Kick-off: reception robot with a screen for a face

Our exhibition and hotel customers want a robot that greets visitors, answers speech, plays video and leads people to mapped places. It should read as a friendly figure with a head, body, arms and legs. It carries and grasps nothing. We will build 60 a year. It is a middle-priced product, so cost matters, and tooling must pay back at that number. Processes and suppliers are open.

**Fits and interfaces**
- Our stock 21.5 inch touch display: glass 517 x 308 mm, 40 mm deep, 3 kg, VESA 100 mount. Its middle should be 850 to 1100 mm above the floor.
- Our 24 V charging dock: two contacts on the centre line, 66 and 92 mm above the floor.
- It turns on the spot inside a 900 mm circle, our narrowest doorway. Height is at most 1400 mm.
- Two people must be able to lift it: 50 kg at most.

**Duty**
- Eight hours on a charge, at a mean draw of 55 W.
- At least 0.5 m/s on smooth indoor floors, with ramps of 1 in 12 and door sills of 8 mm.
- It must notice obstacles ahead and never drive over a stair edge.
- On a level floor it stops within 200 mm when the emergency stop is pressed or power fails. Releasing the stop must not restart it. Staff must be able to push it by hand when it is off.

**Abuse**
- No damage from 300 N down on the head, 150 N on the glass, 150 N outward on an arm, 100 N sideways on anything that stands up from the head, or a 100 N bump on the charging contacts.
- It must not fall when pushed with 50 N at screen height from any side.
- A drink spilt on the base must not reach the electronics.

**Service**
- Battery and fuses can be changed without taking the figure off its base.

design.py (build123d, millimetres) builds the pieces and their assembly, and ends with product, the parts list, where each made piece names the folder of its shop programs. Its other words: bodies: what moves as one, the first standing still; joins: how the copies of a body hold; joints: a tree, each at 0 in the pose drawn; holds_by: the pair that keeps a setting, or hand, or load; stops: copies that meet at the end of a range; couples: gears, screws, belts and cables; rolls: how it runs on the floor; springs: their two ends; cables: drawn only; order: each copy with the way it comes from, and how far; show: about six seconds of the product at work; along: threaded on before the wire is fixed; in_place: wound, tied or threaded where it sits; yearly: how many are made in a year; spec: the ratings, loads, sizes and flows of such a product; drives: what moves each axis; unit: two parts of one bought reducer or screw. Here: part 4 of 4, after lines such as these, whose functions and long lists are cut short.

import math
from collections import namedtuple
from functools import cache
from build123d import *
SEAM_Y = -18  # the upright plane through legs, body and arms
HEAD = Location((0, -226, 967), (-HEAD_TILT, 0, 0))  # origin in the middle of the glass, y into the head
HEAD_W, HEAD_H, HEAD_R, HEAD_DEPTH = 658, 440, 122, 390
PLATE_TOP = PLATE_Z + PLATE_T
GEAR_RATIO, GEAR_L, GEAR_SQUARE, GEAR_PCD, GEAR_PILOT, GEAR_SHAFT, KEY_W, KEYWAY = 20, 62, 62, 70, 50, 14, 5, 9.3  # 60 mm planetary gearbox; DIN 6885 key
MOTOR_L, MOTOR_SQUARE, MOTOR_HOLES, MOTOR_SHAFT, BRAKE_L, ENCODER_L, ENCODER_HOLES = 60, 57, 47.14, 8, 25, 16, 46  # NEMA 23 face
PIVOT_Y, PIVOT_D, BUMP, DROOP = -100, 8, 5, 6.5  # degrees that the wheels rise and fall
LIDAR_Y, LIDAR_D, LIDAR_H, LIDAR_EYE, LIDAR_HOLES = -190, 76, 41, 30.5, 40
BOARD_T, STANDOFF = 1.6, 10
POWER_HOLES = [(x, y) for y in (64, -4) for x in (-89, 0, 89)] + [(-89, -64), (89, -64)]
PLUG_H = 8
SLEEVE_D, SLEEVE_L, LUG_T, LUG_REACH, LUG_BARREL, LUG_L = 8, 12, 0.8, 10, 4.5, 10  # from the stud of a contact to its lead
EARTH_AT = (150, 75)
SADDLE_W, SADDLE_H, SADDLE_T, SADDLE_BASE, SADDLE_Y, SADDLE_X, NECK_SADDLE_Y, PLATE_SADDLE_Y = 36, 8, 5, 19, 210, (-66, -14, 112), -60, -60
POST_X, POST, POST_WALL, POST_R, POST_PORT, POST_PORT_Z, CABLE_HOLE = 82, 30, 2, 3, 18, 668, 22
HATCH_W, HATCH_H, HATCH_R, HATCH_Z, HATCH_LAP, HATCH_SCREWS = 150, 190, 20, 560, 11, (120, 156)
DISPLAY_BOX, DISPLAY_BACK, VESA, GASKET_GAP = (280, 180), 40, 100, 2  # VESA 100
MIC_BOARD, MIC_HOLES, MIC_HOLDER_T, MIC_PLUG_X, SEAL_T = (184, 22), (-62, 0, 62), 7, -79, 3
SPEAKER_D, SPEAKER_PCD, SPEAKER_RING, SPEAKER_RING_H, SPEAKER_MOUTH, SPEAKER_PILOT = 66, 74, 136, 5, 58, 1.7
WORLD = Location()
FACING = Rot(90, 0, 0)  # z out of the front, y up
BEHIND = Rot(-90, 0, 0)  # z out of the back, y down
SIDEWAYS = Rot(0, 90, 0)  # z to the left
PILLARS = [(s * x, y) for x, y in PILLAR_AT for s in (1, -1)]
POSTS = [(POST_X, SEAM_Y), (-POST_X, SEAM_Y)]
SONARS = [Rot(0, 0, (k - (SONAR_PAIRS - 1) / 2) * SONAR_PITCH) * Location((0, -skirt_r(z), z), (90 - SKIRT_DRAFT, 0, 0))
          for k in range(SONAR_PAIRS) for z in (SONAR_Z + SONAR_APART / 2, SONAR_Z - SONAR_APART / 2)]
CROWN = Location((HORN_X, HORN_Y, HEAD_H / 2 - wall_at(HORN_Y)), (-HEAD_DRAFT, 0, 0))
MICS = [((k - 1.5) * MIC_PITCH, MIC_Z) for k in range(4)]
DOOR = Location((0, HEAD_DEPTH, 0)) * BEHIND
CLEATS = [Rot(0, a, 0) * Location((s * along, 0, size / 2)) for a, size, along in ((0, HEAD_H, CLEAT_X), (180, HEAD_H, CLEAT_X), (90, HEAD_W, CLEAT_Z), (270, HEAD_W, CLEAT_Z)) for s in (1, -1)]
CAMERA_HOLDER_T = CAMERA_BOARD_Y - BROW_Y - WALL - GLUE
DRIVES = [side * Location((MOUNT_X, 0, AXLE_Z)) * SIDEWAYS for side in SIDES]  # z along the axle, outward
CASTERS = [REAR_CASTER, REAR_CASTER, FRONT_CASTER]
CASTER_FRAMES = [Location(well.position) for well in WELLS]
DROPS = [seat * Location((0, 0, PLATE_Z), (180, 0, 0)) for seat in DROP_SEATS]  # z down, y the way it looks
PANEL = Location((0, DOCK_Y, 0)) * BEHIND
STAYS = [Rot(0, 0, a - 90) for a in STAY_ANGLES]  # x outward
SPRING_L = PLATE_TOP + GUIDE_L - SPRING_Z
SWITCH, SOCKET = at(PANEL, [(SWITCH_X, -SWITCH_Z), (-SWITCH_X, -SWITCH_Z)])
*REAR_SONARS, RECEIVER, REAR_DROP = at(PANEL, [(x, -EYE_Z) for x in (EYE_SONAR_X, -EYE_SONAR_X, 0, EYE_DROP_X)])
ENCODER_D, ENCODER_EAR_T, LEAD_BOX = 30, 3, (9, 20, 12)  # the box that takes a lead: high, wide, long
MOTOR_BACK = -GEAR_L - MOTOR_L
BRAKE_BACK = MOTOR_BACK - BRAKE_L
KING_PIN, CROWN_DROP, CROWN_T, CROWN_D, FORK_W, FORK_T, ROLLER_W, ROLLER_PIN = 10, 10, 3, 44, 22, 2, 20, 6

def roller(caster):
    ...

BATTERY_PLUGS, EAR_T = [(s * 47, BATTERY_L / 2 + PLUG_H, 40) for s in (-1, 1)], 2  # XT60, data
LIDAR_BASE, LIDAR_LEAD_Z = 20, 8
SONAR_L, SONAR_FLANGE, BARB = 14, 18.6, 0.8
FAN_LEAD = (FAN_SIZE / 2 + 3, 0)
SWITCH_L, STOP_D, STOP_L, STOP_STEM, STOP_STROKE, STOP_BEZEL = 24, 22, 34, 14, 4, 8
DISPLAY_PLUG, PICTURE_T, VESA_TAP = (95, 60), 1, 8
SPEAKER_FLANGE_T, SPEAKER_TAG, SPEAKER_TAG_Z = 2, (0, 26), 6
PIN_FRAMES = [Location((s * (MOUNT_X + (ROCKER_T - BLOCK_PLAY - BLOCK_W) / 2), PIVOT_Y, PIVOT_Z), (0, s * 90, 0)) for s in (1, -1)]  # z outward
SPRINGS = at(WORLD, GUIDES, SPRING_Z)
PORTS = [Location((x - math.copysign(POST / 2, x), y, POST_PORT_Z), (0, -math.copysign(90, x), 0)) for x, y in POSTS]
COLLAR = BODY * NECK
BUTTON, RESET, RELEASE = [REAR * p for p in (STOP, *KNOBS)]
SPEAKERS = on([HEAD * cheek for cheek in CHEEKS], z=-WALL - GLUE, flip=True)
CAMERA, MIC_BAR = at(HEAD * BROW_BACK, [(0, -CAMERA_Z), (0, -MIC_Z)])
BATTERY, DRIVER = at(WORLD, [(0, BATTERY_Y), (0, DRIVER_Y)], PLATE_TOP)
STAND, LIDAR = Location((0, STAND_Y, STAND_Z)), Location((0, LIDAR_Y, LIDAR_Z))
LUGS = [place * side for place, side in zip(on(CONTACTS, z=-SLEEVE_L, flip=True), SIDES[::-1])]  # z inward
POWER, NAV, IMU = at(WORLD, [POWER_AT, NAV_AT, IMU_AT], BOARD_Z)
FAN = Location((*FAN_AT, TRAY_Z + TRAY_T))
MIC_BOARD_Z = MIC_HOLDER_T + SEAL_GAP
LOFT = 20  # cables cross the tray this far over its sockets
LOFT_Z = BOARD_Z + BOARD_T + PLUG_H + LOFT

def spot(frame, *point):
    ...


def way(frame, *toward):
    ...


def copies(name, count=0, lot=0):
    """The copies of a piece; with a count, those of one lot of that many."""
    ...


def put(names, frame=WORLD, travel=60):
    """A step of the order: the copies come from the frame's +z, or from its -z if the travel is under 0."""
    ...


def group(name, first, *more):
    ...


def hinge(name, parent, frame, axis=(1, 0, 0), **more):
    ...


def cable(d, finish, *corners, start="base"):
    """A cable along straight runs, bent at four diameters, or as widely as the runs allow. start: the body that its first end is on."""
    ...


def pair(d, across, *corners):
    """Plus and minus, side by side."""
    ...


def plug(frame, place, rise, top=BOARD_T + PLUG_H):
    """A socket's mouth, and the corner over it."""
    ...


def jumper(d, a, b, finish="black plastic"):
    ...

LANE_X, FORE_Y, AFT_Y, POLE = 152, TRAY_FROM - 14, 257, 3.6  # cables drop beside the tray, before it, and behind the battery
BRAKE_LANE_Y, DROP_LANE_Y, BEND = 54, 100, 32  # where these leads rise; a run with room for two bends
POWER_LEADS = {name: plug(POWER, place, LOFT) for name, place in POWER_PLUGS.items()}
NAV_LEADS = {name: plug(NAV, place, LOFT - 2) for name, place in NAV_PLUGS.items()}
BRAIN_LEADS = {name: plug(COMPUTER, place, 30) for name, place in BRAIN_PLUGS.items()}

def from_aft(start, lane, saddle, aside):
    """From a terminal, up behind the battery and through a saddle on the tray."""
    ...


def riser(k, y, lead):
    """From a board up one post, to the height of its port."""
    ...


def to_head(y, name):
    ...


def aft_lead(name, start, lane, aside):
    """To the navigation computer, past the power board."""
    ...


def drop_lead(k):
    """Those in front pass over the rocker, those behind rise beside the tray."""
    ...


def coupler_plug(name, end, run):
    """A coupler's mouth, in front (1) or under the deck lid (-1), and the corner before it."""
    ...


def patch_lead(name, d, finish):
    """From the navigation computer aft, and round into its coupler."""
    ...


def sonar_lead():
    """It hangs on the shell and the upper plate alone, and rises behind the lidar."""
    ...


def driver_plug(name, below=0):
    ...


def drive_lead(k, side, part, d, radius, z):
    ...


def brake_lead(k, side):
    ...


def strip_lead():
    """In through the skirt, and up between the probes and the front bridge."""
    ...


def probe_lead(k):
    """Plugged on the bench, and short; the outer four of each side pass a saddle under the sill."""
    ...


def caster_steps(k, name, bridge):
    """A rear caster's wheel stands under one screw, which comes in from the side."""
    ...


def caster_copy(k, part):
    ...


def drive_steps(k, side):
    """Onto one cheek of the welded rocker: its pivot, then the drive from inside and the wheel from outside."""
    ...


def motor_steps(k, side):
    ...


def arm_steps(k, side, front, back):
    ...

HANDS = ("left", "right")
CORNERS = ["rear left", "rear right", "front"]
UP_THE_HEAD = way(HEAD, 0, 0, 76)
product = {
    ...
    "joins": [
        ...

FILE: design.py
        *[[f"{a}-1", f"{b}-1", "glue"] for a, b in (
            ("Slot sill", "Base shell"), ("Contact strip", "Base shell"), ("Torso front", "Torso back"), ("Hatch frame", "Torso back"), ("Badge", "Torso front"), ("Badge seat", "Torso front"),
            ("Head rim", "Head shell"), ("Face", "Head rim"), ("Camera ring", "Face"), ("Camera holder", "Head rim"), ("Microphone holder", "Head rim"),
            ("Door frame", "Head shell"), ("Horn insert", "Horn"), ("Horn plate", "Head shell"), ("Display gasket", "Face"), ("Neck saddle", "Neck plate"),
            ("Display gasket", "Display"), ("Neck plate", "Head shell"), ("Sonar controller", "Slot sill"), ("Lid gasket", "Deck lid"),
            ("Left sole", "Deck"), ("Right sole", "Deck"), ("Deck", "Base shell"), ("Deck sealant", "Deck"), ("Deck sealant", "Base shell"), ("Plate saddle", "Upper plate"))],
        *[[f"Battery pad-{k}", f"Battery bracket-{k}", "glue"] for k in (1, 2)],
        *[[saddle, "Control tray-1", "glue"] for saddle in copies("Tray saddle", len(SADDLE_X))],
        *[[saddle, "Slot sill-1", "glue"] for saddle in copies("Sill saddle", 2)],
        *[[mic, "Face-1", "glue"] for mic in copies("Microphone ring", len(MICS))],
        *[[f"{name}-{k}", "Head shell-1", "glue"] for name in ("Speaker ring", "Floor rib") for k in (1, 2)]],
    "joints": [
        hinge("rocker", "base", PIN_FRAMES[0], range=[-DROOP, BUMP], holds_by="load"),
        *[hinge(f"{side} {part}", "rocker", DRIVES[k]) for k, side in enumerate(HANDS) for part in ("wheel", "rotor")],
        *[hinge(f"{corner} swivel", "base", CASTER_FRAMES[k] * Location((0, 0, CASTERS[k].height - CROWN_DROP)), (0, 0, 1)) for k, corner in enumerate(CORNERS)],
        *[hinge(f"{corner} caster", f"{corner} swivel", CASTER_FRAMES[k] * roller(CASTERS[k])) for k, corner in enumerate(CORNERS)],
        {"name": "stop button", "type": "slide", "on": "base", "moves": "stop button", "at": spot(BUTTON), "axis": way(BUTTON, 0, 0, -1),
         "range": [0, STOP_STROKE], "holds_by": ["Stop button-1", "Mushroom-1"]}],  # it latches, and lets go with a twist
    "stops": [
        *[{"joint": "rocker", "at": angle, "between": between} for k, side in enumerate(HANDS, 1)
          for angle, between in ((-DROOP, [f"{side.title()} rocker-1", f"Droop buffer-{k}"]), (BUMP, ["Rocker beam-1", f"Rocker buffer-{k}"]))],
        *[{"joint": "stop button", "at": end, "between": ["Mushroom-1", "Stop button-1"]} for end in (0, STOP_STROKE)]],
    "springs": [{"copy": f"Rocker spring-{k}", "from": ["rocker", spot(seat)], "to": ["base", spot(seat, 0, 0, SPRING_L)]} for k, seat in enumerate(SPRINGS, 1)],
    "couples": [{"follows": f"{side} rotor", "drive": f"{side} wheel", "ratio": GEAR_RATIO, "between": [f"Gearbox sun-{k + 1}", f"Gearbox shaft-{k + 1}"], "unit": True}
                for k, side in enumerate(HANDS)],
    # 0.2 N m at the motor, and 0.45 at the driver's limit of 9 A, through 20:1 at 90%; a ramp of 5 degrees at 0.5 m/s2 asks 3.
    # The controller keeps to 0.5 m/s forward, 0.3 down a ramp and 0.2 backward. The brakes hold 75 N, as do the tyres on tile, where that ramp
    # pulls 39: with 50 ms to react, the robot stops in 100, and in 70 down the ramp. That is 1.7 m/s2, and the rear castors stay down to 4.5.
    # They also stay down under a pull of 55 N at the height of the screen; at about 60 the figure leans against the springs, and slides.
    "drives": [{"joint": f"{side} wheel", "by": [f"Motor stator-{k + 1}", f"Motor rotor-{k + 1}"], "rated": 3.6, "peak": 8, "speed": 900, "brake": True}
               for k, side in enumerate(HANDS)],
    "rolls": {"along": [0, -1, 0], "wheels": [[f"{side} wheel", f"Tyre-{k + 1}"] for k, side in enumerate(HANDS)]
              + [[f"{corner} caster", caster_copy(k, "wheel")] for k, corner in enumerate(CORNERS)]},
    # Supply rails, all from the power board, on which plugs of different rails don't fit each other:
    #   battery  24 V 20 Ah, 20 A fuse, main switch; the dock contacts and the socket charge it through diodes and a 5 A fuse
    #   drive    24 V 16 A, precharged, through the 30 A stop relay to the motor driver: two motors, 4 A rated each; the driver limits what it draws
    #   brakes   24 V 0.3 A through the brake relay: a lead to each motor's brake, which is applied whenever the robot stands or has no power
    #   12 V 3 A step-down converter: up the left post to the interface computer, which feeds display, camera, microphones and speakers; the fan
    #   5 V 3 A  step-down converter: navigation computer, with a lead each to lidar, inertial sensor, seven drop sensors, two rear sonars, dock
    #            receiver, the battery's data port (charge, current, temperature) and the sonar controller, which drives the twelve probes
    #            and reads the contact strip: when that is touched, the computer stops the motors and drops the brake relay
    # Each motor and its encoder have a lead to the motor driver, which takes its orders by CAN from the navigation computer.
    # The stop button has two normally closed contacts. One drops the stop relay, the other takes the driver's enable and the brakes' supply;
    # the computers stay on. Only the reset button starts the drives again, and only while the computer permits and no charger is in the socket.
    # The computer reads latch, drive rail, dock and socket, and so finds a welded relay. Held down, the release button frees the brakes
    # for pushing by hand, also with the main switch off. One eight-core lead runs up the left post to these three buttons.
    # Ethernet runs from the navigation computer through its coupler and up the right post to the interface computer.
    # The deck lid gives all fuses and plugs of the power board, the dock block the battery; the block's leads are 300 longer than drawn
    # Four leads join the shell and the figure to the chassis, and all part under that lid: head and buttons at the power board, Ethernet and sonar
    # at their couplers. For drives and boards, the six hexagon screws of the pillars then come out with a ring spanner under the skirt, and two people
    # lift shell and figure off by the skirt's edge, on which it stands beside the chassis. One person takes the head off first, and lifts by the crossbar.
    "cables": [
        *pair(3.5, (POLE, 0, 0), *from_aft(spot(BATTERY, *BATTERY_PLUGS[0]), 0, 0, 9), *POWER_LEADS["battery"][::-1]),
        *pair(3.5, (POLE, 0, 0), *from_aft(spot(SWITCH, 0, 0, -SWITCH_L), -7, 1, 0), *POWER_LEADS["switch"][::-1]),
        *pair(3.5, (-POLE, -POLE / 2, 0), *POWER_LEADS["drive"], (LANE_X - 14, POWER_LEADS["drive"][0][1], LOFT_Z),
              (LANE_X - 14, driver_plug("power")[0][1], LOFT_Z), *driver_plug("power")[::-1]),
        jumper(3, POWER_LEADS["enable"], driver_plug("enable")),
        jumper(2.5, plug(POWER, POWER_HOLES[5], LOFT, BOARD_T), plug(WORLD, EARTH_AT, LOFT_Z - PLATE_TOP - PLUG_H, PLATE_TOP), "green plastic"),  # grounds the chassis
        *pair(2, (1.5, 0, 0), *from_aft(spot(SOCKET, 0, 0, -13), 9, 0, -12), *POWER_LEADS["socket"][::-1]),
        *[cable(2.5, finish, *from_aft(spot(LUGS[k], LUG_REACH, 0, LUG_L), 9, 0, 2 * s - 4),
                *[Vector(p) + Vector(2 * s, 0, 0) for p in POWER_LEADS["dock"][::-1]]) for k, s, finish in ((0, -1, "black plastic"), (1, 1, "red plastic"))],
        *pair(1.5, (1.2, 0, 0), *POWER_LEADS["fan"], *plug(FAN, FAN_LEAD, LOFT, PLUG_H)[::-1]),
        *pair(2, (1.2, 0, 0), *POWER_LEADS["computer"], *NAV_LEADS["power"][::-1]),
        jumper(4.5, POWER_LEADS["signals"], NAV_LEADS["signals"]),
        *pair(2.5, (0, 1.4, 0), *riser(0, -3, POWER_LEADS["head"]), *to_head(-3, "power")),
        cable(5, "black plastic", *riser(0, 3, POWER_LEADS["panel"]), (25, SEAM_Y + 3, POST_PORT_Z),
              (25, SEAM_Y + 20, HATCH_Z - 120), (0, 60, HATCH_Z - 120), spot(BUTTON, 0, 0, -STOP_L - 30), spot(BUTTON, 0, 0, -STOP_L)),
        *[jumper(3, plug(BUTTON, (x, -4), -16, -STOP_L), plug(knob, (0, 0), -26, -SWITCH_L)) for x, knob in ((5, RESET), (-5, RELEASE))],
        patch_lead("network", 4.5, "blue plastic"),
        cable(4.5, "blue plastic", *coupler_plug("network", 1, BEND / 2), (POSTS[1][0], SEAM_Y + 1.5 * BEND, LOFT_Z), (*POSTS[1], LOFT_Z), (*POSTS[1], POST_PORT_Z), *to_head(0, "network")),
        *[drive_lead(k, side, "motor", 6, MOTOR_SQUARE / 2, MOTOR_BACK + MOTOR_L / 2) for k, side in enumerate(HANDS)],
        *[drive_lead(k, side, "encoder", 4, ENCODER_D / 2, BRAKE_BACK - ENCODER_L / 2) for k, side in enumerate(HANDS)],
        *[brake_lead(k, side) for k, side in enumerate(HANDS)],
        jumper(4, NAV_LEADS["can"], driver_plug("can", 2)),
        jumper(4, NAV_LEADS["imu"], plug(IMU, (0, 0), LOFT - 2)),
        cable(4, "black plastic", *NAV_LEADS["lidar"], (0, FORE_Y - 20, LOFT_Z - 2), spot(LIDAR, 0, LIDAR_D / 2 + 24, LIDAR_LEAD_Z), spot(LIDAR, 0, LIDAR_D / 2 + 4, LIDAR_LEAD_Z)),
        patch_lead("sonar", 4, "black plastic"),
        sonar_lead(),
        *[probe_lead(k) for k in range(len(SONARS))],
        strip_lead(),
        *[drop_lead(k) for k in range(len(DROPS))],
        aft_lead("battery", spot(BATTERY, *BATTERY_PLUGS[1]), 0, -12),
        *[aft_lead(name, spot(eye, 0, 0, -SONAR_L), 9, aside) for name, eye, aside in (
            ("rear sonar 2", REAR_SONARS[1], -6), ("dock", RECEIVER, 0), ("rear drop", REAR_DROP, 6), ("rear sonar 1", REAR_SONARS[0], 12))],
        jumper(6, BRAIN_LEADS["display"], plug(HEAD * BEHIND, DISPLAY_PLUG, 42, DISPLAY_BACK + PLUG_H)),
        jumper(4, BRAIN_LEADS["camera"], plug(CAMERA, (0, 0), 56, CAMERA_HOLDER_T + BOARD_T + PLUG_H)),
        jumper(4, BRAIN_LEADS["mics"], plug(MIC_BAR, (MIC_PLUG_X, 0), 56, MIC_BOARD_Z + BOARD_T + PLUG_H)),
        *[wire for k, side in enumerate(HANDS) for wire in pair(1.5, way(SPEAKERS[k], 1.2, 0, 0), *BRAIN_LEADS[side], *plug(SPEAKERS[k], SPEAKER_TAG, 50, SPEAKER_RING_H + SPEAKER_TAG_Z + PLUG_H)[::-1])]],
    "order": [
        {"put": ["Lower plate-1"]},
        put(copies("Rocker buffer", 2)), put(copies("Buffer screw"), travel=-30), put(copies("Drop sensor", len(DROPS)), travel=-30),
        *[step for k, stay in enumerate(STAYS, 1) for step in (
            group(f"stay {k}", f"Shell bracket-{k}", put(f"Stay nut-{k}"), put(f"Stay pad-{k}", stay * SIDEWAYS, 30)), put(f"@stay {k}", travel=160))],
        put(copies("Stay screw"), travel=-70), put("Earth screw-1", travel=160),
        put(copies("Spring guide", 2)), put(copies("Guide screw"), travel=-70), put(copies("Droop buffer", 2), travel=120),
        *[motor_steps(k, side) for k, side in enumerate(HANDS)],
        group("rocker", "Rocker beam-1", *[put(f"{side.title()} rocker-1", DRIVES[k]) for k, side in enumerate(HANDS)],
              *[step for k, side in enumerate(HANDS) for step in drive_steps(k, side)]),
        put("@rocker", travel=180), put(copies("Block screw"), travel=-120), put(copies("Block washer"), travel=80), put(copies("Block nut"), travel=80),
        put(copies("Rocker spring", 2), travel=120), put(copies("Spring washer", 2)), put(copies("Spring screw")),
        *[step for k, bridge in enumerate(("Caster bridge-1", "Caster bridge-2", "Front bridge-1")) for step in caster_steps(k, f"{CORNERS[k]} caster", bridge)],
        put("Battery-1", travel=130),
        *[step for k in (1, 2) for step in (
            group(f"battery bracket {k}", f"Battery bracket-{k}", put(f"Battery pad-{k}", travel=-90)), put(f"@battery bracket {k}", travel=130))],
        put(copies("Battery screw"), travel=130),
        put("Motor driver-1", travel=130), put(copies("Driver screw"), travel=130),
        group("lidar", "Lidar bracket-1", put("Lidar-1"), put(copies("Lidar screw"), travel=-120)),
        put("@lidar", travel=130), put(copies("Stand screw"), travel=160),
        put(copies("Tray post", 4), travel=160),
        group("control tray", "Control tray-1", put(copies("Board standoff") + copies("Fan nut"), travel=-30),
              put(["Power board-1", "Navigation computer-1", "Inertial sensor-1", "Fan-1", *copies("Tray saddle", len(SADDLE_X))]),
              put(copies("Board screw") + copies("Fan screw"))),
        put("@control tray", travel=80), put(copies("Tray screw"), travel=80),
        put(copies("Pillar", len(PILLARS)), travel=160), put(copies("Lower pillar screw"), travel=-70),
        *[group(f"{side} post", f"Post foot-{k + 1}", put(f"Post-{k + 1}"), put(f"Post cap-{k + 1}", COLLAR), put(f"Port bush-{k + 1}", PORTS[k], 40)) for k, side in enumerate(HANDS)],
        group("frame", "Upper plate-1", put(copies("Shell nut") + copies("Lid nut"), travel=-20), put("@left post"), put("@right post"), put(copies("Foot bolt"), travel=560),
              put(copies("Foot washer") + copies("Foot bush", 2), travel=-30), put(copies("Foot nut"), travel=-30),
              put(["Network coupler-1", "Sonar coupler-1", "Plate saddle-1"], travel=-30), put(copies("Coupler screw"), travel=-30)),
        put("@frame"), put(copies("Upper pillar screw"), travel=560),
        group("base shell", "Base shell-1", put("Contact strip-1", travel=180), put("Slot sill-1", travel=-150), put(["Sonar controller-1", *copies("Sill saddle", 2)], travel=-150),
              *[put(f"Sonar probe-{k + 1}", probe, 40) for k, probe in enumerate(SONARS)]),
        put("@base shell", travel=720), put(copies("Shell screw"), travel=560), put("Deck-1", travel=560), {"put": ["Deck sealant-1"], "in_place": "poured"},

        group("lid", "Deck lid-1", put("Lid gasket-1", travel=-20)), put(copies("Lid spacer", 2), travel=560), put("@lid", travel=560), put(copies("Lid screw"), travel=560),
        *[group(f"contact {k}", f"Dock contact-{k}", put(f"Contact stud-{k}", PANEL, 40)) for k in (1, 2)],
        group("dock", "Dock block-1", put("@contact 1", PANEL), put("@contact 2", PANEL), put(copies("Contact screw"), PANEL),
              put(copies("Contact washer", 4) + copies("Contact sleeve", 2), PANEL, -60), put(copies("Contact nut") + copies("Contact lug", 2), PANEL, -60),
              put(copies("Lug washer"), PANEL, -60), put(copies("Lug nut"), PANEL, -60),
              put(["Main switch-1", "Charging socket-1"], PANEL), put(["Switch nut-1", "Socket nut-1"], PANEL, -60),
              put(["Rear sonar-1", "Rear sonar-2", "Dock receiver-1", "Rear drop sensor-1"], PANEL)),
        put("@dock", PANEL, 80), put(copies("Dock screw"), PANEL),
        group("back", "Torso back-1", put("Hatch frame-1", FACING, 200), put(copies("Hatch insert"), BEHIND)),
        group("torso", "Torso front-1", put(["Left sole-1", "Right sole-1", "Seam tie-1", "Seam tie-2"], BEHIND, 120), put("@back", BEHIND, 120),
              put("Badge seat-1", FACING), put("Badge-1", FACING)),
        put("@torso", travel=560),
        put("Crossbar-1", travel=100), put(copies("Crossbar screw"), COLLAR),
        *arm_steps(0, "left", "Arm shell A", "Arm shell B"), *arm_steps(1, "right", "Arm shell B", "Arm shell A"),
        group("horn", "Horn-1", put("Horn insert-1", HEAD * CROWN, -20)),
        group("door frame", "Door frame-1", put(copies("Door insert"), HEAD * DOOR, 20)),
        group("face", "Head rim-1", put("Face-1", HEAD * FACING), put(["Camera ring-1", *copies("Microphone ring", len(MICS))], HEAD * FACING),
              put([*copies("Rim cleat", len(CLEATS)), "Camera holder-1", "Microphone holder-1"], HEAD * BEHIND), put(["Camera-1", "Microphone seal-1"], HEAD * BEHIND),
              put("Microphone board-1", HEAD * BEHIND), put(copies("Camera screw") + copies("Microphone screw"), HEAD * BEHIND)),
        group("head", "Head shell-1", put("@door frame", HEAD * FACING, 400), put(copies("Floor rib", 2), COLLAR), put(copies("Roof rib", 2), HEAD, -40),
              *[step for k, speaker in enumerate(SPEAKERS) for step in (
                  put(f"Speaker ring-{k + 1}", speaker), put(f"Speaker-{k + 1}", speaker), put(copies("Speaker screw", 4, k), speaker))],
              put("Horn plate-1", HEAD * CROWN, -30), put("@horn", HEAD * CROWN), put("Horn screw-1", HEAD * CROWN, -30), put("@face", HEAD * FACING)),
        put(copies("Neck spacer", 4), COLLAR), put("@head", COLLAR),
        group("mast", "Neck plate-1", put(copies("Bracket stud"), COLLAR, -30), put("Display bracket-1", COLLAR), put(copies("Bracket washer"), COLLAR),
              put(copies("Bracket nut"), COLLAR), put("Neck saddle-1", COLLAR),
              put(copies("Computer standoff"), HEAD * FACING), put("Interface computer-1", HEAD * BEHIND), put(copies("Computer screw"), HEAD * BEHIND)),
        {"put": ["@mast"], "path": [UP_THE_HEAD, way(HEAD, 0, HEAD_DEPTH, 0)]},
        {"put": [*copies("Neck bolt"), "Neck bush-1"], "path": [way(COLLAR, 0, 0, 150), way(HEAD, 0, HEAD_DEPTH, 0)]},
        put("Display gasket-1", HEAD * FACING), put(["Display-1", "Picture panel-1"], HEAD * FACING, 80),
        put(copies("Display washer"), HEAD * BEHIND, 400), put(copies("Display screw"), HEAD * BEHIND, 400),
        put("Head hatch-1", HEAD * DOOR), put(copies("Door screw"), HEAD * DOOR),
        group("hatch", "Torso hatch-1", put(["Stop button-1", "Mushroom-1"], BUTTON), put("Stop button nut-1", BUTTON, -50),
              *[step for k, (name, knob) in enumerate((("Reset", RESET), ("Release", RELEASE)), 1) for step in (put(f"{name} button-1", knob), put(f"Button nut-{k}", knob, -50))]),
        put("@hatch", BEHIND, 100), put(copies("Hatch screw"), BEHIND)],
    "show": [
        {"light": True, "seconds": 0.5},
        {"move": {"roll": 700}, "seconds": 2},
        {"move": {f"{corner} swivel": 180 for corner in CORNERS}, "seconds": 1},
        {"move": {"roll": 0}, "seconds": 2},
        {"move": {"stop button": STOP_STROKE}, "seconds": 0.5}],
    "spec": {"grams": 40000, "volts": 24, "watts": 55, "run_hours": 8, "mates": [["Display bracket-1", "VESA 100"]],
             # a leaning hand, a push on the glass, a pull on an arm, a knock on the horn, the dock's push
             "loads": [{"on": "Head shell-1", "newtons": 300, "way": [0, 0, -1]}, {"on": "Display-1", "newtons": 150, "way": [0, 1, 0]},
                       {"on": "Arm shell A-1", "newtons": 150, "way": [1, 0, 0]}, {"on": "Horn-1", "newtons": 100, "way": [-1, 0, 0]},
                       {"on": "Dock contact-2", "newtons": 100, "way": [0, -1, 0]}]}}
